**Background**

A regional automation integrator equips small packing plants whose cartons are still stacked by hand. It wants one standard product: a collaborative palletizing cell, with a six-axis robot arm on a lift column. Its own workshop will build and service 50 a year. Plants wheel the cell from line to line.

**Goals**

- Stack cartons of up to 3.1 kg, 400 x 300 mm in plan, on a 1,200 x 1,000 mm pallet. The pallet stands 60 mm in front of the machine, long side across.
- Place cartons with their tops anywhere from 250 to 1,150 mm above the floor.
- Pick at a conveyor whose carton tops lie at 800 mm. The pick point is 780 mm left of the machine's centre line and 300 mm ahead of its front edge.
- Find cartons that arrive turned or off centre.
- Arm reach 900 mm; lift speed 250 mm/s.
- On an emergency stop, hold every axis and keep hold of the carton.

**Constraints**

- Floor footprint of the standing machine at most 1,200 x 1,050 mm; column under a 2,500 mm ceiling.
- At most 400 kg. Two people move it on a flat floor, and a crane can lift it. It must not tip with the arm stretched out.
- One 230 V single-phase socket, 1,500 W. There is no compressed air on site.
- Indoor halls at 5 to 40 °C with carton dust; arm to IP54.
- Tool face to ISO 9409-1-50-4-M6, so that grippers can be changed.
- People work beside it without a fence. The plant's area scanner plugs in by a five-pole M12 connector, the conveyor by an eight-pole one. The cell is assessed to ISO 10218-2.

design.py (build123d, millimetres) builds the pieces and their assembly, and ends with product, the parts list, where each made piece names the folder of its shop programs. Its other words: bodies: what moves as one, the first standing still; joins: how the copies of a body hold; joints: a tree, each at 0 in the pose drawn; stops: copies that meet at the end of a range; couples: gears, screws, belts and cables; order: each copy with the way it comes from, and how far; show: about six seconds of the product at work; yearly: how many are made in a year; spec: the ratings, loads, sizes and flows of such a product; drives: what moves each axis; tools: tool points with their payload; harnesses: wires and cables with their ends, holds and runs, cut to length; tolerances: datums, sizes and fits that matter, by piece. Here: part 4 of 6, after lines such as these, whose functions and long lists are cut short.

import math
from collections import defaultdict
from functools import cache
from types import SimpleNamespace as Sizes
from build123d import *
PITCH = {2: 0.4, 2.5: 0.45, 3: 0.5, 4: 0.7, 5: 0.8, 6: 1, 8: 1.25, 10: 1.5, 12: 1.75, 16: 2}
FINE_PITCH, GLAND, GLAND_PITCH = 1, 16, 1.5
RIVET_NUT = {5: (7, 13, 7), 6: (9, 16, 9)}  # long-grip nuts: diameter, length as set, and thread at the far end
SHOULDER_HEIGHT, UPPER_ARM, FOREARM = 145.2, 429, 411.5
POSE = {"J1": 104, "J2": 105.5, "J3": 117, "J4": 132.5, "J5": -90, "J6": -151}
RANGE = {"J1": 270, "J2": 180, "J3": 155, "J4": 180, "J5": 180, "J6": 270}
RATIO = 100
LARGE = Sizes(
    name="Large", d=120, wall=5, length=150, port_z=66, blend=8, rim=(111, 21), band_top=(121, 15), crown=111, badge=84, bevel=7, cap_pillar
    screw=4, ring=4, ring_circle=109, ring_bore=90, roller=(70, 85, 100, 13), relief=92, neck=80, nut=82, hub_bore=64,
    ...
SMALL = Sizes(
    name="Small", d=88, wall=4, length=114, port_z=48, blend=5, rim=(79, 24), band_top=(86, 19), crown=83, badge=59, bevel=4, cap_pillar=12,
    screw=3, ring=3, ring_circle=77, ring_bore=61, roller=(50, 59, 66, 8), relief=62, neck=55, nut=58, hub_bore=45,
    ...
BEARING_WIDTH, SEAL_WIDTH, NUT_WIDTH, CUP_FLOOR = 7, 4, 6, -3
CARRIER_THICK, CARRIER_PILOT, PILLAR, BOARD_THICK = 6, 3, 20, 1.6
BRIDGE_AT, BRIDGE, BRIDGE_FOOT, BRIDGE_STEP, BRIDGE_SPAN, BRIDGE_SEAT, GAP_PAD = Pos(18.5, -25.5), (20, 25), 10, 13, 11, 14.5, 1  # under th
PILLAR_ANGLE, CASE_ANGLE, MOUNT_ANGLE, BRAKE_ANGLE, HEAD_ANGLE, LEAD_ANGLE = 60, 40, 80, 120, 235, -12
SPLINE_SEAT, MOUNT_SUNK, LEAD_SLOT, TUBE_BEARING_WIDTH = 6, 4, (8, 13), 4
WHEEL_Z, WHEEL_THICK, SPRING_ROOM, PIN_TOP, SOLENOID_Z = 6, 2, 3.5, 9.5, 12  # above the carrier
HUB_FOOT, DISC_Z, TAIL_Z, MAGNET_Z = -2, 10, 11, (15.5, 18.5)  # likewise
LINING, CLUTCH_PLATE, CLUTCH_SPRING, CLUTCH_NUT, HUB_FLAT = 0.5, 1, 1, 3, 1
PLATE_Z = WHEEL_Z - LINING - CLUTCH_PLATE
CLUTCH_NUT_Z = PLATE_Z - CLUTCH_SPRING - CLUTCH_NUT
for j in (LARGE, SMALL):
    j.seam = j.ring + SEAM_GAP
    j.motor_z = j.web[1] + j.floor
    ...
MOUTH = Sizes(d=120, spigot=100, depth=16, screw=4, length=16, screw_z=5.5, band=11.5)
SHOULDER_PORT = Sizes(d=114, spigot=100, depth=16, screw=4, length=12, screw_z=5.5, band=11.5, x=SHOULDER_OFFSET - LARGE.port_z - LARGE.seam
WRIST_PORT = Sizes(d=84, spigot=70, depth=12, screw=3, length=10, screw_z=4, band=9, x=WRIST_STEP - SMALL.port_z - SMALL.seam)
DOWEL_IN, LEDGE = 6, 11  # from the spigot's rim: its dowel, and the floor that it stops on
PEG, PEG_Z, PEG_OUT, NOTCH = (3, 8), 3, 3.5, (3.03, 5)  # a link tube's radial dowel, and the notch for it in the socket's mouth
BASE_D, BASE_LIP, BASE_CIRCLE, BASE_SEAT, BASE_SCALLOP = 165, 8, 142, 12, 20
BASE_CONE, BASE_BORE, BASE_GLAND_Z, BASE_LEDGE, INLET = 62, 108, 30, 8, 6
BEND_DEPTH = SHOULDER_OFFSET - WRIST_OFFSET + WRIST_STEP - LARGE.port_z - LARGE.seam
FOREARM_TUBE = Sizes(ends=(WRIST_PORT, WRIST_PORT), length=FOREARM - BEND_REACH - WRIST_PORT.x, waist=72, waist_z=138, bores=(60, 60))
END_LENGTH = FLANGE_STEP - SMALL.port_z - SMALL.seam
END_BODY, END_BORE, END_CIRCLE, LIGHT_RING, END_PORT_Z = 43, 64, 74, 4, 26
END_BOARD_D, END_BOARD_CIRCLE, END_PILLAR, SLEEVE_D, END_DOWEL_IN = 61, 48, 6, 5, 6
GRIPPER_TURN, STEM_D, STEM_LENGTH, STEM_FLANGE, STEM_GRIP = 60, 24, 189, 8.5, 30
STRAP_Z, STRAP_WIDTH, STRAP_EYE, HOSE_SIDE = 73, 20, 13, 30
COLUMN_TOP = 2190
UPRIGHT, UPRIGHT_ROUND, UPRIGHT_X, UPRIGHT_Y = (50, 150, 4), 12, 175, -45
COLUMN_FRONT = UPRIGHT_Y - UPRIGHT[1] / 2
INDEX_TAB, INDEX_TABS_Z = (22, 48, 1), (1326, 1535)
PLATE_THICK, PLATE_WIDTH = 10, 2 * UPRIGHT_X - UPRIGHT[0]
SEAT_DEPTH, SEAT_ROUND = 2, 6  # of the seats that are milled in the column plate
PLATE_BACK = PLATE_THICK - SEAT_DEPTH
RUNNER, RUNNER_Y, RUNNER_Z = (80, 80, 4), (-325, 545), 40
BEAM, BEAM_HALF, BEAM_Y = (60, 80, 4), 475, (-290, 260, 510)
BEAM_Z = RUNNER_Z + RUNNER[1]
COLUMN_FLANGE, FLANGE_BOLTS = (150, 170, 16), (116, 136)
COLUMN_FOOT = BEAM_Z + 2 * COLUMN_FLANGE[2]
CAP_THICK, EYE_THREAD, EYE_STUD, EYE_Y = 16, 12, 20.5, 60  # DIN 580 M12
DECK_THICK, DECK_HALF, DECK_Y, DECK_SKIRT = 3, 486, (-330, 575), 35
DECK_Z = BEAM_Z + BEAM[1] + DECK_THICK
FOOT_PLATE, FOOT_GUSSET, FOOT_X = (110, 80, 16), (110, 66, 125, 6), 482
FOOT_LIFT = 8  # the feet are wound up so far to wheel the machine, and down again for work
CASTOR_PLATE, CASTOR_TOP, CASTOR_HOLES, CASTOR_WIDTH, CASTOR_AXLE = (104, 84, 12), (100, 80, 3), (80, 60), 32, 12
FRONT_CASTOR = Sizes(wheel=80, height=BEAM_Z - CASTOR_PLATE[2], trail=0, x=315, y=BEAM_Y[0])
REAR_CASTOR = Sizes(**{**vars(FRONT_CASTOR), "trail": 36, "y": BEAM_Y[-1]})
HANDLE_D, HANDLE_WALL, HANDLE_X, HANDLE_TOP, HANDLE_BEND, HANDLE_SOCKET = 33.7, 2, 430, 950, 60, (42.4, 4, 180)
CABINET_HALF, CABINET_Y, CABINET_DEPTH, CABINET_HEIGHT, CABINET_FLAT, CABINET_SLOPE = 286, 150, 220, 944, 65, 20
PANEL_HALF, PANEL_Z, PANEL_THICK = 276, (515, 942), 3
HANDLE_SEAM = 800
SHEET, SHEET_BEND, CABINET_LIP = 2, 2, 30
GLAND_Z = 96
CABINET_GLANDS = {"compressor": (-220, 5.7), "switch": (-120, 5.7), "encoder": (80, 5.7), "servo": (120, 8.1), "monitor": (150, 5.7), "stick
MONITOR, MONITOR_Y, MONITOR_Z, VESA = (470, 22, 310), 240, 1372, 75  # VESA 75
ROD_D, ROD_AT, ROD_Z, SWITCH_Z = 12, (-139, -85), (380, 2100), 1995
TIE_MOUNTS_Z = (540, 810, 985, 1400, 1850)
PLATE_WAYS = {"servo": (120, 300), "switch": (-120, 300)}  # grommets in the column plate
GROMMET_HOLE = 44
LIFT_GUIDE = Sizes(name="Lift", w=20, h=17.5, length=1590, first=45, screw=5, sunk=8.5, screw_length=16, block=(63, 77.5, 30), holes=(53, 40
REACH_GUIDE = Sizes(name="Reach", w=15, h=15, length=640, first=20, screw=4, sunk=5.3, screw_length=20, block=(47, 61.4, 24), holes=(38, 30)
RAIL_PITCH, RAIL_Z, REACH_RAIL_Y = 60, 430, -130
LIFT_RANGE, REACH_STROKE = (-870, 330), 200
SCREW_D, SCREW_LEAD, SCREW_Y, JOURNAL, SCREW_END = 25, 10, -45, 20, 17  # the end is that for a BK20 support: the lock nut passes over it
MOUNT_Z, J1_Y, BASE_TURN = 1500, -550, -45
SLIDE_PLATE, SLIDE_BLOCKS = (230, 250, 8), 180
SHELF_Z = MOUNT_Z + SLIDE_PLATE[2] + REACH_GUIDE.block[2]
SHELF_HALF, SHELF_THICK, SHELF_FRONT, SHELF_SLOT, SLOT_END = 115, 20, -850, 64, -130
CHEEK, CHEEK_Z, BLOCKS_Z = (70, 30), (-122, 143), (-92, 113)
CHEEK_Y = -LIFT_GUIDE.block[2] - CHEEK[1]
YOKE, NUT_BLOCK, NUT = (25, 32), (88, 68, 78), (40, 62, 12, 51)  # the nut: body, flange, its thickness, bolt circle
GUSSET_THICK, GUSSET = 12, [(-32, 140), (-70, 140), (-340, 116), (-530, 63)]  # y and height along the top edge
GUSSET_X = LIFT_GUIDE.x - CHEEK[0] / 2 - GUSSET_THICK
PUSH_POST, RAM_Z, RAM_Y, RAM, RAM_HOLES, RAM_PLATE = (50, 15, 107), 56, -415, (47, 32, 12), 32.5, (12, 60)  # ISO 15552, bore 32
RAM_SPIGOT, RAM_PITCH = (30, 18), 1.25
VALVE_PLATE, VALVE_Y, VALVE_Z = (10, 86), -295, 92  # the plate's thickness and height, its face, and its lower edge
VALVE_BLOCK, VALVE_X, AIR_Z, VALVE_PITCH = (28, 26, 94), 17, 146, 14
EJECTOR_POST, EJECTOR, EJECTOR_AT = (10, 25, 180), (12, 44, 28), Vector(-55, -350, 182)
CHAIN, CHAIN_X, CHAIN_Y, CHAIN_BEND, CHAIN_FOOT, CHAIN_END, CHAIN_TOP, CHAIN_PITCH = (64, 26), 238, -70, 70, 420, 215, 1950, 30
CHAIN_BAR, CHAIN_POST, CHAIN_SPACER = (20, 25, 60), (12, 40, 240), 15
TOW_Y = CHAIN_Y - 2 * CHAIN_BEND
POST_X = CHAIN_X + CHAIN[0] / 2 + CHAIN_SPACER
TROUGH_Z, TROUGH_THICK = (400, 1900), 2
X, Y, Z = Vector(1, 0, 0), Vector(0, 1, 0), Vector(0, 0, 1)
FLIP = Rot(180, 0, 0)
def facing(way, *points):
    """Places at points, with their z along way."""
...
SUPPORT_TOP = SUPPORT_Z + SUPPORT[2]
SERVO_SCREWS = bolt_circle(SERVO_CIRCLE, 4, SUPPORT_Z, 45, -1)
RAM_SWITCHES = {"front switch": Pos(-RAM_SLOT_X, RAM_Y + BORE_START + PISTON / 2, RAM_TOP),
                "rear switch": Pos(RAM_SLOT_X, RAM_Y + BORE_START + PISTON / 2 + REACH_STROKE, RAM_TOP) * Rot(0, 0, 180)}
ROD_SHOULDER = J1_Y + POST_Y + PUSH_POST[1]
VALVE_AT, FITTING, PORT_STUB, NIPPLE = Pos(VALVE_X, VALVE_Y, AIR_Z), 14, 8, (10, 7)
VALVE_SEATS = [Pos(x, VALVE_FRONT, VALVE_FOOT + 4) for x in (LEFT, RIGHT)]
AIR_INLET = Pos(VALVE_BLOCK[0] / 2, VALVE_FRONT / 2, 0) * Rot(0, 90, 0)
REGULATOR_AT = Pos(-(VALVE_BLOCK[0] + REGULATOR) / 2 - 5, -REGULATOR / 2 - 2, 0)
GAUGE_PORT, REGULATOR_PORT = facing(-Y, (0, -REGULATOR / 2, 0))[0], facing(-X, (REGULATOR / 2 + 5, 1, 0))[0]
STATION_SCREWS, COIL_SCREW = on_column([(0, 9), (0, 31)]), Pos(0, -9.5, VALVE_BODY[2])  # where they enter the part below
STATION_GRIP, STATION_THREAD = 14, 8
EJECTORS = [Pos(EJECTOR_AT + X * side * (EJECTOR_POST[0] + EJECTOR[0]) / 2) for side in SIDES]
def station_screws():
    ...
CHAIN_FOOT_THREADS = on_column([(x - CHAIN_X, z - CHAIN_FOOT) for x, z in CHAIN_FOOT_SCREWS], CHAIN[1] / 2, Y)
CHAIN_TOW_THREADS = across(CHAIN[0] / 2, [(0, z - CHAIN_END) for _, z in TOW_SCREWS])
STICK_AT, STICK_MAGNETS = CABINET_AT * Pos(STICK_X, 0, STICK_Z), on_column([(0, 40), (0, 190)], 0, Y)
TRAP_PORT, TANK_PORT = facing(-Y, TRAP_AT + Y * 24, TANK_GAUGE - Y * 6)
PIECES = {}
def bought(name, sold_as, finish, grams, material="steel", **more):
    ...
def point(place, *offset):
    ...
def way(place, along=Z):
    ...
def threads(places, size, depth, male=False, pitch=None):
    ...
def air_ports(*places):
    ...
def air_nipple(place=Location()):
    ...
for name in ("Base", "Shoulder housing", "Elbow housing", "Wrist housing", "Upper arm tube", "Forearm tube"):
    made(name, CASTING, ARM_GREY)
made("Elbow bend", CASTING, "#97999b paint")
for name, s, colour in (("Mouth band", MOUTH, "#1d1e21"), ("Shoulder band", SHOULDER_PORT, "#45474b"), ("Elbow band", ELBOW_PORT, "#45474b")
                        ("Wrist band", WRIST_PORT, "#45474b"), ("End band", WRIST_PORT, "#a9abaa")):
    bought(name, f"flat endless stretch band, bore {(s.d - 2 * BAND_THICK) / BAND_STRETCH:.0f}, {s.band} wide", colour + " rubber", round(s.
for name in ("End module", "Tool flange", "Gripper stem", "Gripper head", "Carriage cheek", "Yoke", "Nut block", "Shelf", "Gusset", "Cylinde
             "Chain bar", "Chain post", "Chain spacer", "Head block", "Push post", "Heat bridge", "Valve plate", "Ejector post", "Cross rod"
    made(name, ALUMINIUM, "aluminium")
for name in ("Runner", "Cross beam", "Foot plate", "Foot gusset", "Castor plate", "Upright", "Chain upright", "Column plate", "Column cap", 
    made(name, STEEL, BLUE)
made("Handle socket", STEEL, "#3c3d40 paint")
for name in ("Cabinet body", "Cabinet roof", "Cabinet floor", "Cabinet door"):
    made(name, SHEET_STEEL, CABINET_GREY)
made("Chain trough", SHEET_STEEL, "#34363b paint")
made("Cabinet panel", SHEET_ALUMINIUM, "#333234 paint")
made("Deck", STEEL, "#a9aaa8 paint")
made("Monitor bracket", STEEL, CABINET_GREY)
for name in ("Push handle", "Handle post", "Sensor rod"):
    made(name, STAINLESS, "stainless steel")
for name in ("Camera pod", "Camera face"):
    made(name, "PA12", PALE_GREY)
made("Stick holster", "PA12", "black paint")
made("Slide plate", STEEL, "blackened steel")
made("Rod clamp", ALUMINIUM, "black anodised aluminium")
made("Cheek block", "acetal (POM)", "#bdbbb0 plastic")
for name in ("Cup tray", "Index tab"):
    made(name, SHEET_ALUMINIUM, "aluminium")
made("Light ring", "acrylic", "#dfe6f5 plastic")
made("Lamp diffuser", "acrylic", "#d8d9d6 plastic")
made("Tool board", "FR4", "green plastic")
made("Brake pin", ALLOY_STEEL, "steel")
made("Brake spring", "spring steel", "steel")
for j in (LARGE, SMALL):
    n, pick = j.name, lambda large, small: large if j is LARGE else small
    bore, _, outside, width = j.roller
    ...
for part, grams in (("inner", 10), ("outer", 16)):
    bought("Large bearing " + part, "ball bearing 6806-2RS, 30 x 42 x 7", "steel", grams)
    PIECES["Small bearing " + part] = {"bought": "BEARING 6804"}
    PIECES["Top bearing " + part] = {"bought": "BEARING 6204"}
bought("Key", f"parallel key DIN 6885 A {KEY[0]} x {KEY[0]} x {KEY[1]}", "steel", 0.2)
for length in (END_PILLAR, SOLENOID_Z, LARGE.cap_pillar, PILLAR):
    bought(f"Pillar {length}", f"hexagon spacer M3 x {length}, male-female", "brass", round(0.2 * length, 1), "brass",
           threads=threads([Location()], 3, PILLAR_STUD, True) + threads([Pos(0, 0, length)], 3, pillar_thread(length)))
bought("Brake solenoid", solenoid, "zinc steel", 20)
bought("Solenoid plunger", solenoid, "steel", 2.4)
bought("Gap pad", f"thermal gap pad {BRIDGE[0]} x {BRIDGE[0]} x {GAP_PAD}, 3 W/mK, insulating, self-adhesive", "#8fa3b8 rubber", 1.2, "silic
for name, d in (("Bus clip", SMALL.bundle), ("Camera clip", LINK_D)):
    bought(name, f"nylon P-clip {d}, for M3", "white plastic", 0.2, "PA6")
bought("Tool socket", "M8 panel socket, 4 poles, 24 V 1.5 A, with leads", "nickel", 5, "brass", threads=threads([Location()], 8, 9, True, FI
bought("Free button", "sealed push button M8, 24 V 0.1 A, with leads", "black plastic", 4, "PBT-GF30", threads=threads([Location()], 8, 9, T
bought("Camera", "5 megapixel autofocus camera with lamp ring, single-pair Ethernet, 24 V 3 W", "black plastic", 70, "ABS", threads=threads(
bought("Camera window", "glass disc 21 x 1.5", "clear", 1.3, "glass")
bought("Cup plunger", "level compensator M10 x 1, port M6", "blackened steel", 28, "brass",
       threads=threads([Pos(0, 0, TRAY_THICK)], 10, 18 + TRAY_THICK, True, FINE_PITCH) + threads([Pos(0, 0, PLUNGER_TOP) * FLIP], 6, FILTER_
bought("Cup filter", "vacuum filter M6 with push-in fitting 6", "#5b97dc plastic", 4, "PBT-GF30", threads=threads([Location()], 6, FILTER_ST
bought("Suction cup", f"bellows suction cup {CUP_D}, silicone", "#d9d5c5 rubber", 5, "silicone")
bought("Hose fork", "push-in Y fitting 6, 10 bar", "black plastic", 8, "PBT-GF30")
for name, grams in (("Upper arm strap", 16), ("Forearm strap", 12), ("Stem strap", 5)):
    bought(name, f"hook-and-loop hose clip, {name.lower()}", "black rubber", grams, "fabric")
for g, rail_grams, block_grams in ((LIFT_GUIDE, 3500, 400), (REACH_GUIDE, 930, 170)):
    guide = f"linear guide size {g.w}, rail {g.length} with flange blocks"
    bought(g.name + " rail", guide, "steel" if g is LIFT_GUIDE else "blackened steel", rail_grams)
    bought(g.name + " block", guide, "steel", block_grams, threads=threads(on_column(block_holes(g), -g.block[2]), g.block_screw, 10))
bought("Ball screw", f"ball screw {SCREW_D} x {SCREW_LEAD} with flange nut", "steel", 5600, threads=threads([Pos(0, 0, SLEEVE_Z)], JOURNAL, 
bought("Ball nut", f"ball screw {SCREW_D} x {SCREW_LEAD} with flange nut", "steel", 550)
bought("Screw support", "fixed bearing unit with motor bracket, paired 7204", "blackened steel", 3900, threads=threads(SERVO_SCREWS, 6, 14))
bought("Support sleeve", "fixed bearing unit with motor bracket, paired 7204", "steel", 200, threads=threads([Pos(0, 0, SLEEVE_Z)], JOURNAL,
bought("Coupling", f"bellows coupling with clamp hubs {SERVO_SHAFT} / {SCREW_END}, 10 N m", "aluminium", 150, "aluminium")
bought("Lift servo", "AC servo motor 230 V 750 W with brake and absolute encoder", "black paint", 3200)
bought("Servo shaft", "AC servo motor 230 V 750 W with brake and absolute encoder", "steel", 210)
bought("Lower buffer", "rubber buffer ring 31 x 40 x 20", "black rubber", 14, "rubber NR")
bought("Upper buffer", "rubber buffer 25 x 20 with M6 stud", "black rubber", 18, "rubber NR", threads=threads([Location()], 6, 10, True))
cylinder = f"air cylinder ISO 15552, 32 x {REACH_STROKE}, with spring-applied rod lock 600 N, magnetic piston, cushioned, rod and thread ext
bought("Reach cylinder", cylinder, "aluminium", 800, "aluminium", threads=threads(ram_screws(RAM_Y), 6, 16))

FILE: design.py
bought("Piston rod", cylinder, "chrome", 300, threads=threads(on_column([(0, RAM_Z)], ROD_SHOULDER, Y), 10, 26, True, RAM_PITCH))
bought("Valve block", "valve block 24 V for two valves, with exhaust throttles, pressure switch and four M8 sockets", "aluminium", 190, "aluminium",
       threads=threads(on_column([(0, z - AIR_Z) for _, z in BLOCK_SCREWS], 0, Y), 5, 12) + threads(station_screws(), 3, STATION_THREAD)
       + air_ports(AIR_INLET, REGULATOR_AT * REGULATOR_PORT))
bought("Lock valve", "3/2 air valve, vented at rest, with hand override", "#d6d5ca plastic", 35, "aluminium", threads=threads([COIL_SCREW], 3, STATION_THREAD))
bought("Reach valve", "5/3 closed-centre air valve with hand override", "#d6d5ca plastic", 35, "aluminium", threads=threads([COIL_SCREW], 3, STATION_THREAD))
bought("Valve coil", "pilot solenoid head 24 V 2 W", "black plastic", 20, "PBT-GF30")
bought("Filter regulator", "filter regulator M10 x 1, 10 bar", "#c9c8bd plastic", 95, "aluminium", threads=air_ports(GAUGE_PORT) + air_nipple(REGULATOR_PORT))
bought("Air gauge", "pressure gauge 23, 10 bar, M10 x 1", "#b8473f plastic", 18, "brass", threads=air_nipple())
bought("Shut-off valve", "3/2 hand valve M10 x 1 with push-in fitting 8, 10 bar", "#3f7fd8 plastic", 30, "PBT-GF30", threads=air_nipple())
bought("Ejector", "vacuum ejector with normally open valve and vacuum switch, 24 V 1.5 W, silencer, lead and M8 plug", "#dcdcd6 plastic", 45, "PBT-GF30")
bought("Cylinder switch", "magnetic cylinder switch 24 V 0.1 A with slot clamp, lead and M8 plug", "black plastic", 8, "PBT-GF30")
chain = f"energy chain 52 x 18, bend radius {CHAIN_BEND}, with end brackets and cable clamps"
bought("Energy chain", chain, "black plastic", 1300, "PA6")
bought("Chain foot", chain, "black plastic", 45, "PA6", threads=threads(CHAIN_FOOT_THREADS, 5, 10))
bought("Chain tow", chain, "black plastic", 45, "PA6", threads=threads(CHAIN_TOW_THREADS, 5, 10))
bought("Rod holder", "rod clamp 12 with foot", "aluminium", 40, "aluminium")
bought("Home switch", "inductive switch 24 V, range 5 on all metals, in rod clamp 12, with cable", "#c9c8bd plastic", 45, "PBT-GF30")
bought("Tie mount", "adhesive cable tie mount 19 x 19", "white plastic", 1, "PA6")
bought("Saddle mount", "adhesive cable tie saddle for pipes", "black plastic", 1, "PA6")
bought("Grommet", f"rubber grommet {GROMMET_HOLE}", "black rubber", 8, "rubber EPDM")
bought("Lifting eye", f"lifting eye bolt DIN 580 M{EYE_THREAD}, 340 kg", "zinc steel", 180, threads=threads([Location()], EYE_THREAD, EYE_STUD, True))
bought("Runner plug", "ribbed tube plug 80 x 80", "black plastic", 30, "LDPE")
bought("Beam plug", "ribbed tube plug 80 x 60", "black plastic", 25, "LDPE")
bought("Levelling foot", "levelling foot M16, plate 80 x 3", "zinc steel", 235, threads=threads([Pos(0, 0, 70)], 16, 62, True))
fixed_castor, swivel_castor = (f"{kind} castor {c.wheel} x {CASTOR_WIDTH}, 200 kg, plate 100 x 80" for kind, c in (("fixed", FRONT_CASTOR), ("swivel", REAR_CASTOR)))
for name, castor, grams in (("Fixed fork", fixed_castor, 350), ("Swivel head", swivel_castor, 300), ("Swivel fork", swivel_castor, 300)):
    bought(name, castor, "zinc steel", grams)
bought("Front wheel", fixed_castor, "black plastic", 150, "PA6")
bought("Rear wheel", swivel_castor, "black plastic", 150, "PA6")
bought("Cable clamp", "rubber-lined P-clip 8", "zinc steel", 6)

bought("Cord clip", "adhesive spring clip for cable 5", "black plastic", 1, "PA6")
bought("Base socket", "M17 hybrid panel socket, 6 poles 63 V 9 A and 3 screened pairs, with potted leads", "black plastic", 25, "brass", threads=threads([Location()], GLAND, 8, True, GLAND_PITCH))
for name, poles in zip(CELL_SOCKETS, (5, 8)):
    bought(name + " socket", f"M12 panel socket, {poles} poles, 24 V 2 A, with cable", "nickel", 18, "brass", threads=threads([Location()], GLAND, 8, True, GLAND_PITCH))
bought("Stop button", "emergency stop button 22, two opening contacts, 24 V 1 A, with cable", "#c0281e plastic", 50, "PA6", threads=threads([Location()], STOP_D, 12, True, GLAND_PITCH))
bought("Stop nut", "panel nut M22 x 1.5", "black plastic", 3, "PA6", threads=threads([Pos(0, 0, 5)], STOP_D, 5, False, GLAND_PITCH))
bought("Door peg", "shoulder screw DIN 923 M5, shoulder 7 x 2.5", "zinc steel", 4, threads=threads([Location()], 5, 7, True))
bought("Door pull", f"bow handle {DOOR_PULL[0]}, tapped M5", "black plastic", 40, "PA6-GF30", threads=threads(PULL_SCREWS, 5, 12))
bought("Spacer sleeve", f"spacer sleeve 3.2 x {SLEEVE_D} x {LIGHT_RING}", "nickel", 0.4, "brass")
for size, (_, length, thread) in RIVET_NUT.items():
    bought(f"Rivet nut {size}", f"blind rivet nut M{size}, knurled, flush head, long grip {'2 to 4' if size == 5 else '3 to 5.5'}, {length + 3} long before setting", "zinc steel", size - 3, threads=threads([Pos(0, 0, thread - length)], size, thread))
bought("Toothed washer", "toothed lock washer DIN 6797 A 5.3", "zinc steel", 0.2)
bought("Gland nut", "gland lock nut M16 x 1.5", "grey plastic", 2, "PA6", threads=threads([Pos(0, 0, 5)], GLAND, 5, False, GLAND_PITCH))
bought("Control box", "robot control box 230 V 1500 W: fuses, safety contactors, 48 V supply with 12 A breaker, 24 V supply, brake shunt, camera port, two-channel guard input, stop outputs, digital I/O", "black paint", 13500, threads=threads(on_column(CONTROL_SCREWS, SHEET), 5, 10))
bought("Servo drive", "servo drive 230 V 750 W with safe torque off and brake output", "black plastic", 1500, "PC-ABS V0", threads=threads(on_column(DRIVE_SCREWS, SHEET), 5, 10))
bought("Main switch", "enclosed main switch with fuse and earth terminal, 230 V 10 A", "#c4c6bf plastic", 260, "PC V0", threads=threads(facing(-X, *SWITCH_SCREWS), 5, 10))
bought("Hand controller", "robot stick with emergency stop, 24 V", "black plastic", 280, "ABS")
bought("Magnet", "neodymium disc magnet 20 x 3", "nickel", 7, "neodymium magnet")
bought("Monitor", "touch panel 21 inch, Ethernet, 24 V 25 W, VESA 75", "black plastic", 2800, "ABS", threads=threads(on_column(VESA_SCREWS, MONITOR_Y), 4, 10))
bought("Compressor", "oil-free compressor 230 V 450 W, 6 bar, with pressure switch", "black paint", 13700, threads=air_ports(TRAP_PORT, TANK_PORT))
bought("Water trap", "water trap M10 x 1, 10 bar", "chrome", 260, threads=air_nipple(TRAP_PORT))
bought("Tank gauge", "pressure gauge 28, 10 bar, M10 x 1", "chrome", 40, threads=air_nipple(TANK_PORT))
for _, bore in CABINET_GLANDS.values():
    PIECES[f"Cable gland {bore}"] = {"bought": "GLAND M16", "finish": "black plastic"}
PIECES["Nut"] = {"bought": "ISO4032 M10"}
PIECES["Rod nut"] = {"bought": "ISO4032 M10x1.25"}
PIECES["Foot nut"] = {"bought": "ISO4035 M16"}
PIECES["Stiff nut"] = {"bought": "ISO7040 M6"}
PIECES["Earth nut"] = {"bought": "ISO4032 M5"}
PIECES["Small nut"] = {"bought": "ISO4032 M5"}
PIECES["Ejector nut"] = {"bought": "ISO4032 M4"}
PIECES["Thin nut"] = {"bought": "ISO4035 M10x1"}


# ================================================================ where each copy goes, what holds it, and in which order
PLACES, BODIES, JOINS = defaultdict(list), defaultdict(list, frame=[]), []
JOINTS, COUPLES, DRIVES, ORDER, STUDS = [], [], [], [], {}
# Screws, set screws, pillars and lock nuts in metal go in with thread locker, but for earth studs and covers. It is not listed as a join
STANDARDS = {"Screw": "ISO4762", "Sunk screw": "ISO10642", "Button screw": "ISO7380", "Set screw": "ISO4026"}


class Bench:
    """A list of assembly steps. Places and directions are given in its own frame, but the moves of by_way_of in the world's."""

    def __init__(self, name, body, frame=Location(), steps=None):
        self.name, self.body, self.frame, self.steps = name, body, frame, [] if steps is None else steps

    def at(self, frame, body=None):
        return Bench(self.name, body or self.body, frame, self.steps)

    def copy(self, piece, place=Location(), body=None):
        PLACES[piece].append(self.frame * place)
        name = f"{piece}-{len(PLACES[piece])}"
        BODIES[body or self.body].append(name)
        return name

    def step(self, copies, come, travel):
        self.steps.append({"put": list(copies), "from": way(self.frame, come), "travel": travel})

    def put(self, piece, place=Location(), come=Z, travel=60, body=None, **joins):
        """One copy; glue=other, press=other and so on say what it is joined to."""
        name = self.copy(piece, place, body)
        self.step([name], come, travel)
        JOINS.extend([name, other, how] for how, others in joins.items() for other in ([others] if isinstance(others, str) else others))
        return name

    def each(self, piece, places, travel=30):
        """Copies that come in along their own z; those that come the same way share a step."""
        batches = defaultdict(list)
        names = [self.copy(piece, place) for place in places]
        for name, place in zip(names, places):
            batches[tuple(way(place))].append(name)
        for come, batch in batches.items():
            self.step(batch, Vector(come), travel)
        return names

    def screws(self, size, length, places, kind="Screw"):
        piece = f"{kind} M{size}x{length}"
        PIECES[piece] = {"bought": f"{STANDARDS[kind]} M{size}x{length}", "finish": "blackened steel"}
        return self.each(piece, places, length + 2)

    def tapping_screws(self, length, places):
        PIECES[f"Tapping screw {length}"] = {"bought": f"TAPPING 2.9x{length}"}
        return self.each(f"Tapping screw {length}", places, length + 1)

    def dowels(self, d, length, places, *into):
        """Pins pressed in from the far end of their holes."""
        PIECES[f"Dowel {d}x{length}"] = {"bought": f"ISO2338 {d}x{length}"}
        JOINS.extend([name, piece, "press"] for name in self.each(f"Dowel {d}x{length}", places) for piece in into)

    def rivet_nuts(self, size, places, into):
        JOINS.extend([name, into, "crimp"] for name in self.each(f"Rivet nut {size}", places))

    def earth_stud(self, name, place, wall):
        """A screw through a wall, with a toothed washer and the nut that one earth lug lies on."""
        self.screws(5, 25 if wall == PLATE_THICK else 16, [place * Pos(0, 0, -wall) * FLIP])
        self.each("Toothed washer", [place])
        nut, = self.each("Earth nut", moved([place], EARTH_WASHER))
        STUDS[name] = (nut, self.frame * place * Pos(0, 0, EARTH_WASHER + EARTH_NUT))

    def close_stud(self, name, *moves):
        self.at(Location()).put("Earth nut", STUDS[name][1] * Pos(0, 0, EARTH_LUG))
        self.by_way_of(*moves)

    def unit(self, pieces, place=Location(), come=Z, travel=60):
        """The parts of one bought unit, each with its body."""
        names = [self.copy(piece, place, body) for piece, body in pieces]
        self.step(names, come, travel)
        return names

    def by_way_of(self, *moves):
        """Gives the last step a way of several moves, from its place outward."""
        self.steps[-1] = {"put": self.steps[-1]["put"], "path": [list(move) for move in moves]}

    def fit(self, group, come=Z, travel=60):
        self.steps.append({"group": group.name, "steps": group.steps})
        self.step(["@" + group.name], come, travel)


def moved(places, z):
    return [p * Pos(0, 0, z) for p in places]


def fit_castor(bench, c, k):
    """Fixed in front, swivelling under the handle."""
    wheel, fork = f"wheel {k}", f"swivel {k}" if c.trail else "frame"
    ahead = bench.frame.inverse() * Pos(bench.frame.position) * Rot(0, 0, 90)
    parts = [bench.copy("Swivel head"), bench.copy("Swivel fork", ahead, fork)] if c.trail else [bench.copy("Fixed fork")]
    axle = ahead * castor_axle(c)
    bench.step(parts + [bench.copy("Rear wheel" if c.trail else "Front wheel", axle, wheel)], -Z, 60)
    bench.screws(8, 12, grid(*CASTOR_HOLES, c.height - CASTOR_TOP[2], -Z))
    if c.trail:
        JOINTS.append({"name": fork, "type": "hinge", "on": "frame", "moves": fork, "at": point(bench.frame, 0, 0, SWIVEL_Z), "axis": [0, 0, 1]})
    JOINTS.append({"name": wheel, "type": "hinge", "on": fork, "moves": wheel, "at": point(bench.frame * axle), "axis": way(bench.frame * axle)})


def lay_frame():
    """The trolley of runners and beams with its feet, plugs, castors and deck; the column, which is bolted on; and the handle."""
    frame = Bench("weldment", "frame")
    beams = [Plane((-BEAM_HALF, y, BEAM_Z + BEAM[1] / 2), x_dir=Y, z_dir=X).location for y in BEAM_Y]
    runners = [Plane((side * UPRIGHT_X, RUNNER_Y[0], RUNNER_Z + RUNNER[1] / 2), x_dir=X, z_dir=Y).location for side in SIDES]
    flanges = [Pos(side * UPRIGHT_X, UPRIGHT_Y, BEAM_Z) for side in SIDES]
    cross = [frame.put("Cross beam", beams[0])]
    sills = [frame.put("Runner", place, -Z, weld=cross) for place in runners]
    cross += [frame.put("Cross beam", place, weld=sills) for place in beams[1:]]
    for place, sill in zip(flanges, sills):
        frame.put("Column flange", place, weld=sill)
    feet, castors = [], []
    for side in SIDES:
        for c, turn, beam in ((FRONT_CASTOR, 90, cross[0]), (REAR_CASTOR, 0, cross[-1])):
            feet.append(Pos(side * FOOT_X, c.y, 0))
            cheeks = [feet[-1] * Plane((0, out * (BEAM[0] + FOOT_GUSSET[3]) / 2, RUNNER_Z), x_dir=X * side, z_dir=Y * -side).location for out in SIDES]
            gussets = [frame.put("Foot gusset", place, Y * out, weld=beam) for place, out in zip(cheeks, SIDES)]
            frame.put("Foot plate", feet[-1] * Pos(0, 0, RUNNER_Z - FOOT_PLATE[2]), -Z, weld=gussets)
            castors.append((c, Pos(side * c.x, c.y, 0) * Rot(0, 0, turn)))
            frame.put("Castor plate", castors[-1][1] * Pos(0, 0, c.height), -Z, 100, weld=beam)
    sockets = moved(HANDLE_FEET, HANDLE_Z)
    for place in sockets:
        frame.put("Handle socket", place, weld=cross[-1])
    for k, place in enumerate(feet, 1):
        name, lock, turns = f"foot {k}", f"foot {k} lock", 360 * FOOT_LIFT / PITCH[16]
        foot, thread = Bench(name, name, place), {"type": "screw", "at": point(place, 0, 0, RUNNER_Z - FOOT_PLATE[2]), "axis": [0, 0, 1], "pitch": PITCH[16]}
        foot.put("Levelling foot")
        foot.put("Foot nut", Pos(0, 0, RUNNER_Z - FOOT_PLATE[2]) * FLIP, body=lock)
        JOINTS.append({"name": name, "on": "frame", "moves": name, "range": [0, turns], "after": {lock: -turns}, **thread})
        JOINTS.append({"name": lock, "on": name, "moves": lock, "range": [-turns, 0], **thread})
        frame.fit(foot, -Z, 80)
    cell = Bench("cell", "frame", steps=ORDER)
    cell.fit(frame)
    for piece, places, tubes, length in (("Runner plug", runners, sills, RUNNER_Y[1] - RUNNER_Y[0]), ("Beam plug", beams, cross, 2 * BEAM_HALF)):
        for place, tube in zip(places, tubes):
            for mouth in (place, place * Pos(0, 0, length) * FLIP):
                cell.put(piece, mouth, Vector(way(mouth, -Z)), press=tube)
    for k, (c, place) in enumerate(castors, 1):
        fit_castor(cell.at(place), c, k)
    deck = cell.at(Pos(0, 0, DECK_Z))
    for k, beam in enumerate(cross):
        deck.rivet_nuts(6, moved(DECK_SCREWS[k::len(cross)], -DECK_THICK), beam)
    deck.rivet_nuts(6, DECK_NUTS, deck.put("Deck", travel=230))
    deck.screws(6, 20, DECK_SCREWS, "Button screw")
    deck.earth_stud("deck plate", DECK_STUD, DECK_THICK)
    column = Bench("column", "frame")
    plate = column.put("Column plate")
    uprights = [column.put(piece, Pos(side * UPRIGHT_X, UPRIGHT_Y, COLUMN_FOOT), X * side, weld=plate) for piece, side in zip(("Upright", "Chain upright"), SIDES)]
    column.put("Column cap", Pos(0, UPRIGHT_Y, COLUMN_TOP), weld=uprights)
    for place, upright in zip(moved(flanges, COLUMN_FLANGE[2]), uprights):
        column.put("Column flange", place, -Z, weld=[upright, plate])
    column.at(Pos(0, UPRIGHT_Y, COLUMN_TOP)).each("Lifting eye", lifting_eyes(CAP_THICK))
    cell.fit(column, travel=150)
    for k, side in enumerate(SIDES):
        cell.screws(10, 45, [place * p for place in flanges for p in grid(*FLANGE_BOLTS, 2 * COLUMN_FLANGE[2])[k::2]])
        cell.by_way_of(Z * 300, Y * side * 1100)
    cell.each("Nut", [place * p for place in flanges for p in grid(*FLANGE_BOLTS, 0, -Z)])
    for place in on_column(PLATE_WAYS.values(), -SEAT_DEPTH, Y):
        cell.put("Grommet", place, -Y, snap=plate)
    for z in INDEX_TABS_Z:
        cell.put("Index tab", Plane((UPRIGHT_X, COLUMN_FRONT, z), x_dir=X, z_dir=-Y).location, -Y, glue=uprights[1])
    handle = Bench("handle", "frame")
    bow = handle.put("Push handle", Pos(0, BEAM_Y[-1], HANDLE_SEAM))
    for place in sockets:
        handle.put("Handle post", place, -Z, weld=bow)
    cell.fit(handle, travel=190)
    heads, tails = ([place * radial(HANDLE_SOCKET[0] / 2, HANDLE_SCREW_Z, angle)[0] for place in sockets] for angle in (90, -90))
    cell.screws(6, 50, heads)
    cell.each("Stiff nut", tails)
    cell.earth_stud("column", on_column(FRAME_STUD, PLATE_BACK, Y)[0], PLATE_THICK)
    return cell


CARRIAGE_AT, SCREW_AT = Pos(0, 0, SHELF_Z), Pos(0, SCREW_Y, 0)
TIE_MOUNTS = {}


def tie_mount(bench, name, place, on, piece="Tie mount"):
    TIE_MOUNTS[name] = (bench.put(piece, place, Vector(way(place)), 15, glue=on), bench.frame * place)


def lay_lift(cell):
    for side in SIDES:
        rail = cell.at(Pos(side * LIFT_GUIDE.x, 0, RAIL_Z))
        rail.put("Lift rail", come=-Y)
        rail.screws(LIFT_GUIDE.screw, LIFT_GUIDE.screw_length, rail_screws(LIFT_GUIDE, LIFT_GUIDE.sunk - LIFT_GUIDE.h))
        for z in BLOCKS_Z:  # run on from the top
            rail.put("Lift block", Pos(0, 0, SHELF_Z + z - RAIL_Z), body="carriage")
            rail.by_way_of(Z * (RAIL_Z + LIFT_GUIDE.length + 45 - SHELF_Z - z), Y * -150)
    axis = cell.at(SCREW_AT)
    support, _ = axis.unit([("Screw support", "frame"), ("Support sleeve", "lift screw")], come=-Y, travel=150)
    cell.screws(8, 40, on_column(SUPPORT_SCREWS, -31))
    axis.put("Lower buffer", come=-Y, travel=150, glue=support)
    spindle = Bench("spindle", "carriage", CARRIAGE_AT)
    screw, nut = axis.copy("Ball screw", body="lift screw"), spindle.copy("Ball nut")
    spindle.step([screw, nut], Z, 60)
    spindle.put("Nut block", travel=700)
    spindle.screws(6, 25, nut_screws(NUT_Z - NUT[2]))
    cell.fit(spindle)
    cell.by_way_of(Z * 115, Y * -150)
    head = cell.put("Head block")
    cell.by_way_of(Y * -(SEAT_DEPTH + 1), Z * 60, Y * -150)
    cell.screws(8, 25, on_column(HEAD_BLOCK_SCREWS, PLATE_BACK, Y))
    inner, outer = axis.unit([("Top bearing inner", "lift screw"), ("Top bearing outer", "frame")], Pos(0, 0, TOP_BEARING_Z))
    JOINS.extend([[inner, screw, "press"], [outer, head, "press"]])
    cell.each("Upper buffer", BUFFER_PLACES)
    coupling = axis.put("Coupling", come=-Z, travel=90, body="lift screw", clamp=screw)
    servo, shaft = axis.unit([("Lift servo", "frame"), ("Servo shaft", "lift screw")], come=-Z)
    JOINS.append([coupling, shaft, "clamp"])
    axis.screws(6, 20, moved(SERVO_SCREWS, 8))
    JOINTS.append({"name": "lift", "type": "slide", "on": "frame", "moves": "carriage", "at": [CHAIN_X, TOW_Y, SHELF_Z], "axis": [0, 0, 1], "range": list(LIFT_RANGE),
                   "flexes": "Energy chain-1"})
    JOINTS.append({"name": "lift screw", "type": "hinge", "on": "frame", "moves": "lift screw", "at": [0, SCREW_Y, SUPPORT_TOP], "axis": [0, 0, 1]})
    COUPLES.append({"follows": "lift screw", "drive": "lift", "ratio": -360 / SCREW_LEAD, "between": [screw, nut], "unit": True})
    DRIVES.append({"joint": "lift", "by": [servo, shaft], "rated": 1350, "peak": 4000, "speed": 250, "brake": True})  # 2.4 and 7.2 N m, 90% efficient

    sensors = Bench("sensor rod", "frame", Pos(*ROD_AT))
    rod = sensors.put("Sensor rod", Pos(0, 0, ROD_Z[0]))
    for z, piece in sorted([(SWITCH_Z, "Home switch"), *[(z, "Rod holder") for z in ROD_HOLDERS_Z]]):
        sensors.put(piece, Pos(0, 0, z), travel=ROD_Z[1] + 20 - z, clamp=rod)
    cell.fit(sensors, -Y, 150)
    cell.screws(5, 16, on_column(ROD_SCREWS, -8 - SEAT_DEPTH))
    for z in TIE_MOUNTS_Z:
        tie_mount(cell, z, Plane((-UPRIGHT_X, COLUMN_FRONT, z), x_dir=Z, z_dir=-Y).location, "Upright-1")


def lay_carriage(cell):
    carriage = cell.at(CARRIAGE_AT, "carriage")
    for side in SIDES:
        wing, cheek = Bench(f"cheek {side}", "carriage", CARRIAGE_AT), Pos(side * LIFT_GUIDE.x, 0, 0)
        wing.put("Carriage cheek", cheek)
        wing.put("Gusset", Pos(GUSSET_X if side > 0 else -GUSSET_X - GUSSET_THICK, 0, 0), X * -side)
        wing.screws(8, 80, across(side * SHELF_HALF, GUSSET_SCREWS, X * side))
        carriage.fit(wing, -Y, 120)
        carriage.screws(6, 30, [cheek * place for place in cheek_screws(CHEEK_Y + 8)])
    carriage.put("Yoke", come=-Y)
    carriage.screws(8, 40, on_column([(side * LIFT_GUIDE.x + x, -YOKE[1] / 2) for side in SIDES for x in YOKE_SCREWS], CHEEK_Y - YOKE[0]))
    shelf = carriage.put("Shelf", come=-Y)
    carriage.screws(8, 40, yoke_line(LIFT_GUIDE.x, SHELF_THICK))
    carriage.screws(8, 70, yoke_line(24, SHELF_THICK))
    carriage.screws(6, 35, gusset_feet(0))
    g = REACH_GUIDE
    for side in SIDES:
        rail = carriage.at(CARRIAGE_AT * Pos(side * g.x, REACH_RAIL_Y, 0) * Rot(90, 0, 0))
        rail.put("Reach rail", come=-Y)
        rail.screws(g.screw, g.screw_length, rail_screws(g, g.sunk - g.h))
        rail.by_way_of(Z * -60, Y * -900)
    ram = Bench("ram", "carriage", CARRIAGE_AT)
    barrel, piston = ram.unit([("Reach cylinder", "carriage"), ("Piston rod", "slide")])
    ram.put("Cylinder plate", come=-Y, travel=300)
    ram.screws(6, 25, ram_screws(RAM_Y - RAM_PLATE[0]))
    for place in RAM_SWITCHES.values():
        ram.put("Cylinder switch", place, clamp=barrel)
    carriage.fit(ram, travel=150)
    valves = Bench("valves", "carriage", CARRIAGE_AT * VALVE_AT)
    valves.put("Valve block")
    for piece, seat in zip(("Lock valve", "Reach valve"), VALVE_SEATS):
        station = Bench(piece.lower(), "carriage", valves.frame * seat)
        station.put(piece)
        station.put("Valve coil")
        station.screws(3, 20, moved([COIL_SCREW], STATION_GRIP))
        valves.fit(station, -Y)
    valves.screws(3, 20, moved(station_screws(), STATION_GRIP))
    valves.put("Filter regulator", REGULATOR_AT, -X)
    valves.each("Air gauge", [REGULATOR_AT * GAUGE_PORT])
    valves.each("Shut-off valve", [AIR_INLET])
    valves.at(CARRIAGE_AT).put("Valve plate", come=Y)
    valves.at(CARRIAGE_AT).screws(5, 20, on_column(BLOCK_SCREWS, VALVE_Y + VALVE_PLATE[0], Y))
    carriage.fit(valves)
    for side in SIDES:
        carriage.screws(5, 20, across(side * (GUSSET_X + GUSSET_THICK), RAM_PLATE_SCREWS + VALVE_SCREWS, X * side))
    ejectors, flank = Bench("ejectors", "carriage", CARRIAGE_AT), EJECTOR_POST[0] / 2 + EJECTOR[0]
    ejectors.put("Ejector post")
    for place, side in zip(EJECTORS, SIDES):
        ejectors.put("Ejector", place, X * side)
    ejectors.screws(4, 40, [Pos(EJECTOR_AT) * p for p in across(flank, EJECTOR_SCREWS)])
    ejectors.each("Ejector nut", [Pos(EJECTOR_AT) * p for p in across(-flank, EJECTOR_SCREWS, -X)])
    carriage.fit(ejectors, travel=200)
    carriage.screws(5, 30, EJECTOR_FEET)
    bar = carriage.put("Chain bar")
    carriage.screws(6, 35, facing(Z, *[(x, y, SHELF_THICK + CHAIN_BAR[1]) for x, y in CHAIN_BAR_SCREWS]))
    carriage.put("Chain post", come=X)
    carriage.screws(5, 20, across(POST_X + CHAIN_POST[0], POST_SCREWS))
    for name, place in CLIPS_ON_SHELF.items():
        tie_mount(carriage, name, place, shelf)
    tie_mount(carriage, "bar", CLIP_ON_BAR, bar)
    carriage.put("Cable clamp", CABLE_CLAMP)
    carriage.screws(5, 12, [CABLE_CLAMP * CLAMP_SCREW], "Button screw")

    cell.rivet_nuts(5, facing(X, *TROUGH_SCREWS), "Chain upright-1")
    cell.put("Chain trough", come=X)
    cell.screws(5, 16, moved(facing(X, *TROUGH_SCREWS), TROUGH_THICK), "Button screw")
    ends = [cell.copy("Chain foot", Pos(CHAIN_X, CHAIN_Y, CHAIN_FOOT)), carriage.copy("Chain tow", Pos(CHAIN_X, TOW_Y, CHAIN_END))]
    chain = cell.copy("Energy chain")
    cell.step([chain, *ends], -Y, 60)
    JOINS.extend([chain, bracket, "snap"] for bracket in ends)
    cell.screws(5, 10, on_column(CHAIN_FOOT_SCREWS, CHAIN_BACK + TROUGH_THICK, Y), "Button screw")
    carriage.put("Chain spacer", come=-Y)
    carriage.screws(5, 35, across(POST_X + CHAIN_POST[0], TOW_SCREWS))
    JOINTS.append({"name": "reach", "type": "slide", "on": "carriage", "moves": "slide", "at": [0, J1_Y, SHELF_Z], "axis": [0, 1, 0], "range": [0, REACH_STROKE]})
    # 6 bar on the piston's ring and face. It works between its two ends; the rod lock's spring holds it anywhere, with 600 N.
    DRIVES.append({"joint": "reach", "by": [barrel, piston], "rated": 410, "peak": 480, "speed": 150, "brake": True})


def cabinet_gland(name):
    return on_column([(CABINET_GLANDS[name][0], GLAND_Z)])[0]

def lay_cabinet(cell):
    cabinet = Bench("cabinet", "frame", CABINET_AT)
    body = cabinet.put("Cabinet body")
    lips = [cabinet.put("Cabinet floor", come=-Z, weld=body), cabinet.put("Cabinet roof", travel=120, weld=body)]
    for row, lip in zip(DOOR_SCREWS, lips):
        cabinet.rivet_nuts(5, on_column(row, CABINET_DEPTH, Y), lip)
    cabinet.each("Door peg", on_column(DOOR_PEGS, CABINET_DEPTH, Y))
    cabinet.each("Small nut", on_column(DOOR_PEGS, CABINET_DEPTH - SHEET), 10)
    cabinet.each("Stop button", [STOP_AT], 60)
    cabinet.each("Stop nut", moved([STOP_AT * FLIP], SHEET))
    cabinet.by_way_of(Vector(way(STOP_AT)) * -90, Y * 200)
    cabinet.put("Stick holster", come=-Y)
    cabinet.screws(5, 12, on_column(HOLSTER_SCREWS, -3), "Button screw")
    cabinet.each("Small nut", on_column(HOLSTER_SCREWS, SHEET, Y))
    panel = cabinet.put("Cabinet panel", come=-Y)
    cabinet.screws(5, 12, on_column(PANEL_SCREWS, -PANEL_THICK), "Button screw")
    for side in SIDES:
        cabinet.each("Small nut", on_column([p for p in PANEL_SCREWS if p[0] * side > 0], SHEET, Y))
        cabinet.by_way_of(Y * 30, Vector(-side * 120, 0, -120), Y * 240)
    for k, (x, z) in enumerate(CORD_CLIPS, 1):
        tie_mount(cabinet, f"cord {k}", Plane((x, -PANEL_THICK, z), x_dir=X, z_dir=-Y).location, panel, "Cord clip")
    for piece in ("Control box", "Servo drive"):
        cabinet.put(piece, come=Y, travel=260)
    cabinet.screws(5, 12, on_column(CONTROL_SCREWS, -PANEL_THICK), "Button screw")
    cabinet.screws(5, 10, on_column(DRIVE_SCREWS), "Button screw")
    cabinet.put("Main switch", come=X)
    cabinet.screws(5, 10, moved(facing(-X, *SWITCH_SCREWS), SHEET), "Button screw")
    for name, spot in EARTH_STUDS.items():
        cabinet.earth_stud(name, (on_column([spot]) if name in ("frame", "deck") else on_column([spot], SHEET, Y))[0], SHEET)
    cabinet.earth_stud("door", JAMB_STUD, SHEET)
    for name, place in CELL_SOCKETS.items():
        cabinet.each(name + " socket", [place])
        cabinet.each("Gland nut", moved([place * FLIP], SHEET))
    glands = {name: cabinet.put(f"Cable gland {bore}", cabinet_gland(name), -Y, 30) for name, (_, bore) in CABINET_GLANDS.items()}
    cabinet.each("Gland nut", moved([cabinet_gland(name) * FLIP for name in glands], SHEET))
    cell.fit(cabinet, travel=200)
    cell.at(CABINET_AT).screws(6, 16, facing(Z, *[(x, y, SHEET) for x, y in CABINET_FEET]), "Button screw")
    cell.by_way_of(Z * 60, Y * 220)
    stick = Bench("stick", "frame", STICK_AT)
    grip = stick.put("Hand controller")
    for place in STICK_MAGNETS:
        stick.put("Magnet", place, Y, glue=grip, magnet=body)
    cell.fit(stick)
    cell.by_way_of(Z * 47, X * 60)
    screen = Bench("screen", "frame")
    screen.put("Monitor")
    screen.put("Monitor bracket", come=-Y)
    screen.screws(4, 12, on_column(VESA_SCREWS, MONITOR_Y - BRACKET_THICK), "Button screw")
    cell.fit(screen, Y)
    cell.screws(6, 16, on_column(BRACKET_SCREWS, PLATE_BACK + BRACKET_THICK, Y), "Button screw")
    cell.by_way_of(Y * 80, X * -700)
    return glands


def build_joint(name, j, housing, frame, output, fixed, moving):
    """One joint module. frame and fixed: its housing's place and body; output and moving: those of its output flange."""
    n, spins, deck = j.name + " ", name + " rotor", Pos(0, 0, j.deck)
    rotor = Bench(name + " shaft", spins, frame)
    shaft = rotor.put(n + "motor shaft")
    magnets = rotor.put(n + "rotor", Pos(0, 0, j.stator_z), travel=70, glue=shaft)
    rotor.put(n + "tube seal", Pos(0, 0, tube_seal_z(j)), press=shaft)
    _, steady = rotor.unit([(n + "tube bearing inner", moving), (n + "tube bearing outer", spins)], deck * Pos(0, 0, TAIL_Z - TUBE_BEARING_WIDTH))

    clutch = Bench(name + " clutch", spins, frame * deck)
    hub = clutch.put(n + "brake hub")
    for piece, z in (("lining", WHEEL_Z + WHEEL_THICK), ("brake wheel", WHEEL_Z), ("lining", WHEEL_Z - LINING), ("clutch plate", PLATE_Z),
                     ("clutch spring", PLATE_Z - CLUTCH_SPRING), ("clutch nut", CLUTCH_NUT_Z)):
        clutch.put(n + piece, Pos(0, 0, z), -Z, 20)

    motor = Bench(name + " motor", fixed, frame)
    case = motor.put(n + "motor case")
    bearing = [(n + "bearing inner", spins), (n + "bearing outer", fixed)]
    front = motor.unit(bearing, Pos(0, 0, j.front_z))
    motor.put(n + "bore clip", Pos(0, 0, j.front_z + BEARING_WIDTH), snap=case)
    stator = motor.put(n + "stator", Pos(0, 0, j.stator_z), glue=case)
    motor.fit(rotor, travel=90)
    rear = motor.unit(bearing, Pos(0, 0, j.rear_z))
    motor.put(n + "shaft seal", Pos(0, 0, j.web[0] + 1), -Z, press=case)
    for seat in key_seats(j):
        motor.put("Key", seat, X, body=spins, press=shaft)
    motor.put(n + "wave washer", Pos(0, 0, j.rear_z + BEARING_WIDTH))
    motor.put(n + "bearing carrier")
    motor.screws(3, 12, case_screws(j, j.deck))
    wave = motor.put(n + "wave generator", come=-Z, body=spins)
    motor.put(n + "nose clip", Pos(0, 0, j.cam_z[0] - j.nose_clip[1]), -Z, body=spins, snap=shaft)
    motor.put("Brake spring", brake_place(j))
    motor.put("Brake pin", brake_place(j))
    motor.fit(clutch)
    JOINS.extend([[front[0], shaft, "press"], [rear[0], shaft, "press"], [front[1], case, "press"], [steady, shaft, "press"], [hub, shaft, "press"]])
    motor.put(n + "encoder disc", deck, body=spins, glue=hub)
    head = motor.put(n + "read head", deck * Rot(0, 0, HEAD_ANGLE))
    motor.screws(3, 8, foot_screws(j, HEAD_ANGLE, j.deck + 3))
    motor.each(f"Pillar {SOLENOID_Z}", foot_screws(j, BRAKE_ANGLE, j.deck))
    post = motor.put(f"Pillar {SOLENOID_Z}", tie_post(j))
    solenoid, _ = motor.unit([("Brake solenoid", fixed), ("Solenoid plunger", fixed)], brake_place(j))
    motor.screws(3, 5, [brake_place(j) * p for p in SOLENOID_HOLES])

    drive = Bench(name + " output", moving, output)
    flange = drive.put(n + "output flange")
    drive.dowels(j.screw, 2 * j.screw + 2, [Pos(j.spigot / 2 - DOWEL_IN, 0, j.screw + 2 - j.seam - j.spigot_depth) * FLIP], flange)
    drive.put(n + "o ring", Pos(0, 0, o_ring_z(j)), -Z)
    drive.at(frame, fixed).put(n + "clamp ring")
    drive.unit([(n + "roller inner", moving), (n + "roller outer", fixed)])
    drive.put(n + "lock nut", Pos(0, 0, j.roller[3]))
    drive.dowels(j.boss_screw, j.boss_dowel, boss_dowels(j, recess_floor(j) + 0.2 + j.boss_dowel), flange)
    flex = drive.put(n + "flexspline")
    quill = Bench(name + " tube", moving, output)
    quill.put(n + "wire tube", press=quill.put(n + "tube hub"))
    drive.fit(quill, -Z, j.length)
    drive.screws(j.boss_screw, j.boss_length, boss_screws(j, recess_floor(j) - j.tube_hub[1]))

    joint = Bench(name, fixed, frame)
    shell = joint.put(housing)
    joint.put(n + "circular spline", come=-Z)
    joint.screws(j.screw, j.spline_screw, spline_screws(j, j.spline_z))
    joint.fit(drive, -Z, j.length)
    joint.screws(j.screw, 2 * j.screw + 4, ring_screws(j, -j.ring), "Sunk screw")
    joint.fit(motor, travel=j.length)  # the splines are in mesh before the wave generator is turned in
    joint.screws(j.screw, j.mount_screw, mount_screws(j, j.deck - MOUNT_SUNK))
    joint.put(n + "magnet ring", deck, body=moving)
    joint.at(frame * deck, moving).screws(2, 4, magnet_screws(j, 4), "Set screw")
    joint.each(f"Pillar {PILLAR}", pillars(j, j.deck), 50)
    if j is LARGE:
        bridge = joint.put("Heat bridge", deck)
        joint.screws(3, 20, bridge_screws(j.deck + BRIDGE_SEAT))
        joint.put("Gap pad", deck * PAD_AT, glue=bridge)
    board = joint.put(n + "drive board", Pos(0, 0, j.board_z))
    posts = joint.each(f"Pillar {j.cap_pillar}", pillars(j, j.board_z + BOARD_THICK))

    carried = name in ("J1", "J2")  # these two stand on their outputs, and their housings turn
    on, moves = (moving, fixed) if carried else (fixed, moving)
    JOINTS.append({"name": name, "type": "hinge", "on": on, "moves": moves, "at": point(frame), "axis": way(frame),
                   "range": [-RANGE[name] - READING[name], RANGE[name] - READING[name]]})
    JOINTS.append({"name": spins, "type": "hinge", "on": fixed, "moves": spins, "at": point(frame, 0, 0, j.motor_z), "axis": way(frame)})
    COUPLES.append({"follows": spins, "drive": name, "ratio": RATIO if carried else -RATIO, "between": [wave, flex], "unit": True})
    # Large joints: the motor gives 1.7 N m without end, 127 through the gear at 75%. The gear bears 140 on average and 204 at peak; it lasts 10,000 hours
    # at 87 N m and 2000 rpm, or at 125 and a mean 670 rpm. With the payload J2 holds 103 N m as drawn and 127 at full stretch; the work cycle asks 58 N m rms at a mean 140 rpm.
    # Small joints: the gear's rating at 2000 rpm.
    DRIVES.append({"joint": name, "by": [stator, magnets], "rated": j.rated, "peak": j.peak, "speed": j.speed, "brake": True})
    return Sizes(name=name, size=j, bench=joint, frame=frame, output=output, body=fixed, shell=shell, stator=stator, solenoid=solenoid, head=head,
                 board=board, tie_post=post, posts=posts)


def close_seam(bench, place, s, body, band, on):
    """Radial screws, and their band. It is a closed ring that waits beside its seat and is rolled over them; "wound" is the nearest word"""
    seam = bench.at(place, body)
    seam.screws(s.screw, s.length, seam_screws(s), "Sunk screw")
    name = seam.copy(band)
    seam.steps.append({"put": [name], "in_place": "wound"})
    JOINS.append([name, on, "press"])


def output_in(place, j):
    return place * flange_socket(j).inverse()


# The controller's angles, which are 0 with the arm stretched straight away from its base, J1 facing away from the column, and the flange away from the forearm.
# The ranges are the bare arm's: zones in the controller keep it off shelf, column and itself, and within its hose's slack.
READING = {"J1": POSE["J1"] + BASE_TURN, "J2": POSE["J2"] - 180, "J3": POSE["J3"] - 180, "J4": POSE["J4"] - 180, "J5": POSE["J5"] + 180, "J6": POSE["J6"] + 180}
UPPER_PORT, SIDE_PORT = port_place(LARGE, SHOULDER_PORT), port_place(SMALL, WRIST_PORT)
BASE_AT = SLIDE_AT * BASE_ON_SLIDE
OUTPUT, HOUSING = {}, {}
OUTPUT["J1"] = output_in(BASE_AT * BASE_SOCKET, LARGE)
HOUSING["J1"] = OUTPUT["J1"] * Rot(0, 0, POSE["J1"])
OUTPUT["J2"] = output_in(HOUSING["J1"] * UPPER_PORT, LARGE)
HOUSING["J2"] = OUTPUT["J2"] * Rot(0, 0, POSE["J2"])
HOUSING["J3"] = HOUSING["J2"] * Pos(UPPER_ARM, 0, 0) * Rot(0, 0, 180)
OUTPUT["J3"] = HOUSING["J3"] * Rot(0, 0, POSE["J3"])
BEND_AT = OUTPUT["J3"] * flange_socket(LARGE)
HOUSING["J4"] = BEND_AT * Pos(FOREARM, 0, BEND_DEPTH - SMALL.port_z) * Rot(0, 0, 180)
for inner, outer in (("J4", "J5"), ("J5", "J6")):
    OUTPUT[inner] = HOUSING[inner] * Rot(0, 0, POSE[inner])
    HOUSING[outer] = OUTPUT[inner] * flange_socket(SMALL) * SIDE_PORT.inverse()
OUTPUT["J6"] = HOUSING["J6"] * Rot(0, 0, POSE["J6"])
UPPER_TUBE_AT, FOREARM_TUBE_AT = HOUSING["J2"] * UPPER_PORT * FLIP, BEND_AT * BEND_SOCKET * FLIP
END_AT = OUTPUT["J6"] * flange_socket(SMALL)
TOOL_BOARD = Pos(0, 0, FLANGE_Z - END_PILLAR) * FLIP
STEM_AT = END_AT * Pos(0, 0, END_LENGTH)
GRIPPER_AT = STEM_AT * Rot(0, 0, GRIPPER_TURN)
UPPER_STRAP_AT = UPPER_TUBE_AT * Pos(0, 0, UPPER_STRAP_Z) * Rot(0, 0, UPPER_EYE.turn)
FOREARM_STRAP_AT = FOREARM_TUBE_AT * Pos(0, 0, FOREARM_TUBE.waist_z + 8) * Rot(0, 0, FOREARM_EYE.turn)
STEM_STRAP_AT = STEM_AT * Pos(0, 0, STRAP_Z) * Rot(0, 0, HOSE_SIDE + 180)


def lay_slide(bench):
    """Base, slide plate, guide blocks and push post, on J1."""
    base, g = bench.at(BASE_AT), REACH_GUIDE
    foot = base.put("Base", come=-Z)
    base.screws(5, 16, [BASE_SOCKET * p for p in hanger_screws(BASE_LEDGE)])
    close_seam(bench, BASE_AT * BASE_SOCKET, MOUTH, "slide", "Mouth band", foot)
    base.each("Base socket", [BASE_GLAND])
    slide = Bench("slide", "slide", SLIDE_AT)
    plate = slide.put("Slide plate")
    slide.dowels(6, 12, moved([BASE_ON_SLIDE * p * FLIP for p in base_dowels()], -6), plate)
    for place in grid(2 * g.x, SLIDE_BLOCKS, SHELF_Z - MOUNT_Z):
        slide.put("Reach block", Pos(place.position) * Rot(90, 0, 0))
    slide.screws(5, 16, SLIDE_SCREWS, "Sunk screw")
    slide.put("Push post")
    slide.screws(6, 20, POST_FEET, "Sunk screw")
    bench.fit(slide)
    for place in base_bolts(BASE_SEAT):
        base.screws(10, 30, [place])
        base.by_way_of(Z * -32, Vector(way(BASE_AT * place, X)) * 120)
    base.each("Nut", [p * FLIP * Rot(0, 0, 30) for p in base_bolts(-SLIDE_PLATE[2])])


def fit_tube(bench, piece, tube, place, body):
    link = Bench(body + " link", body, place)
    name = link.put(piece)
    link.dowels(*PEG, tube_pegs(tube), name)
    bench.at(place).fit(link)
    return name
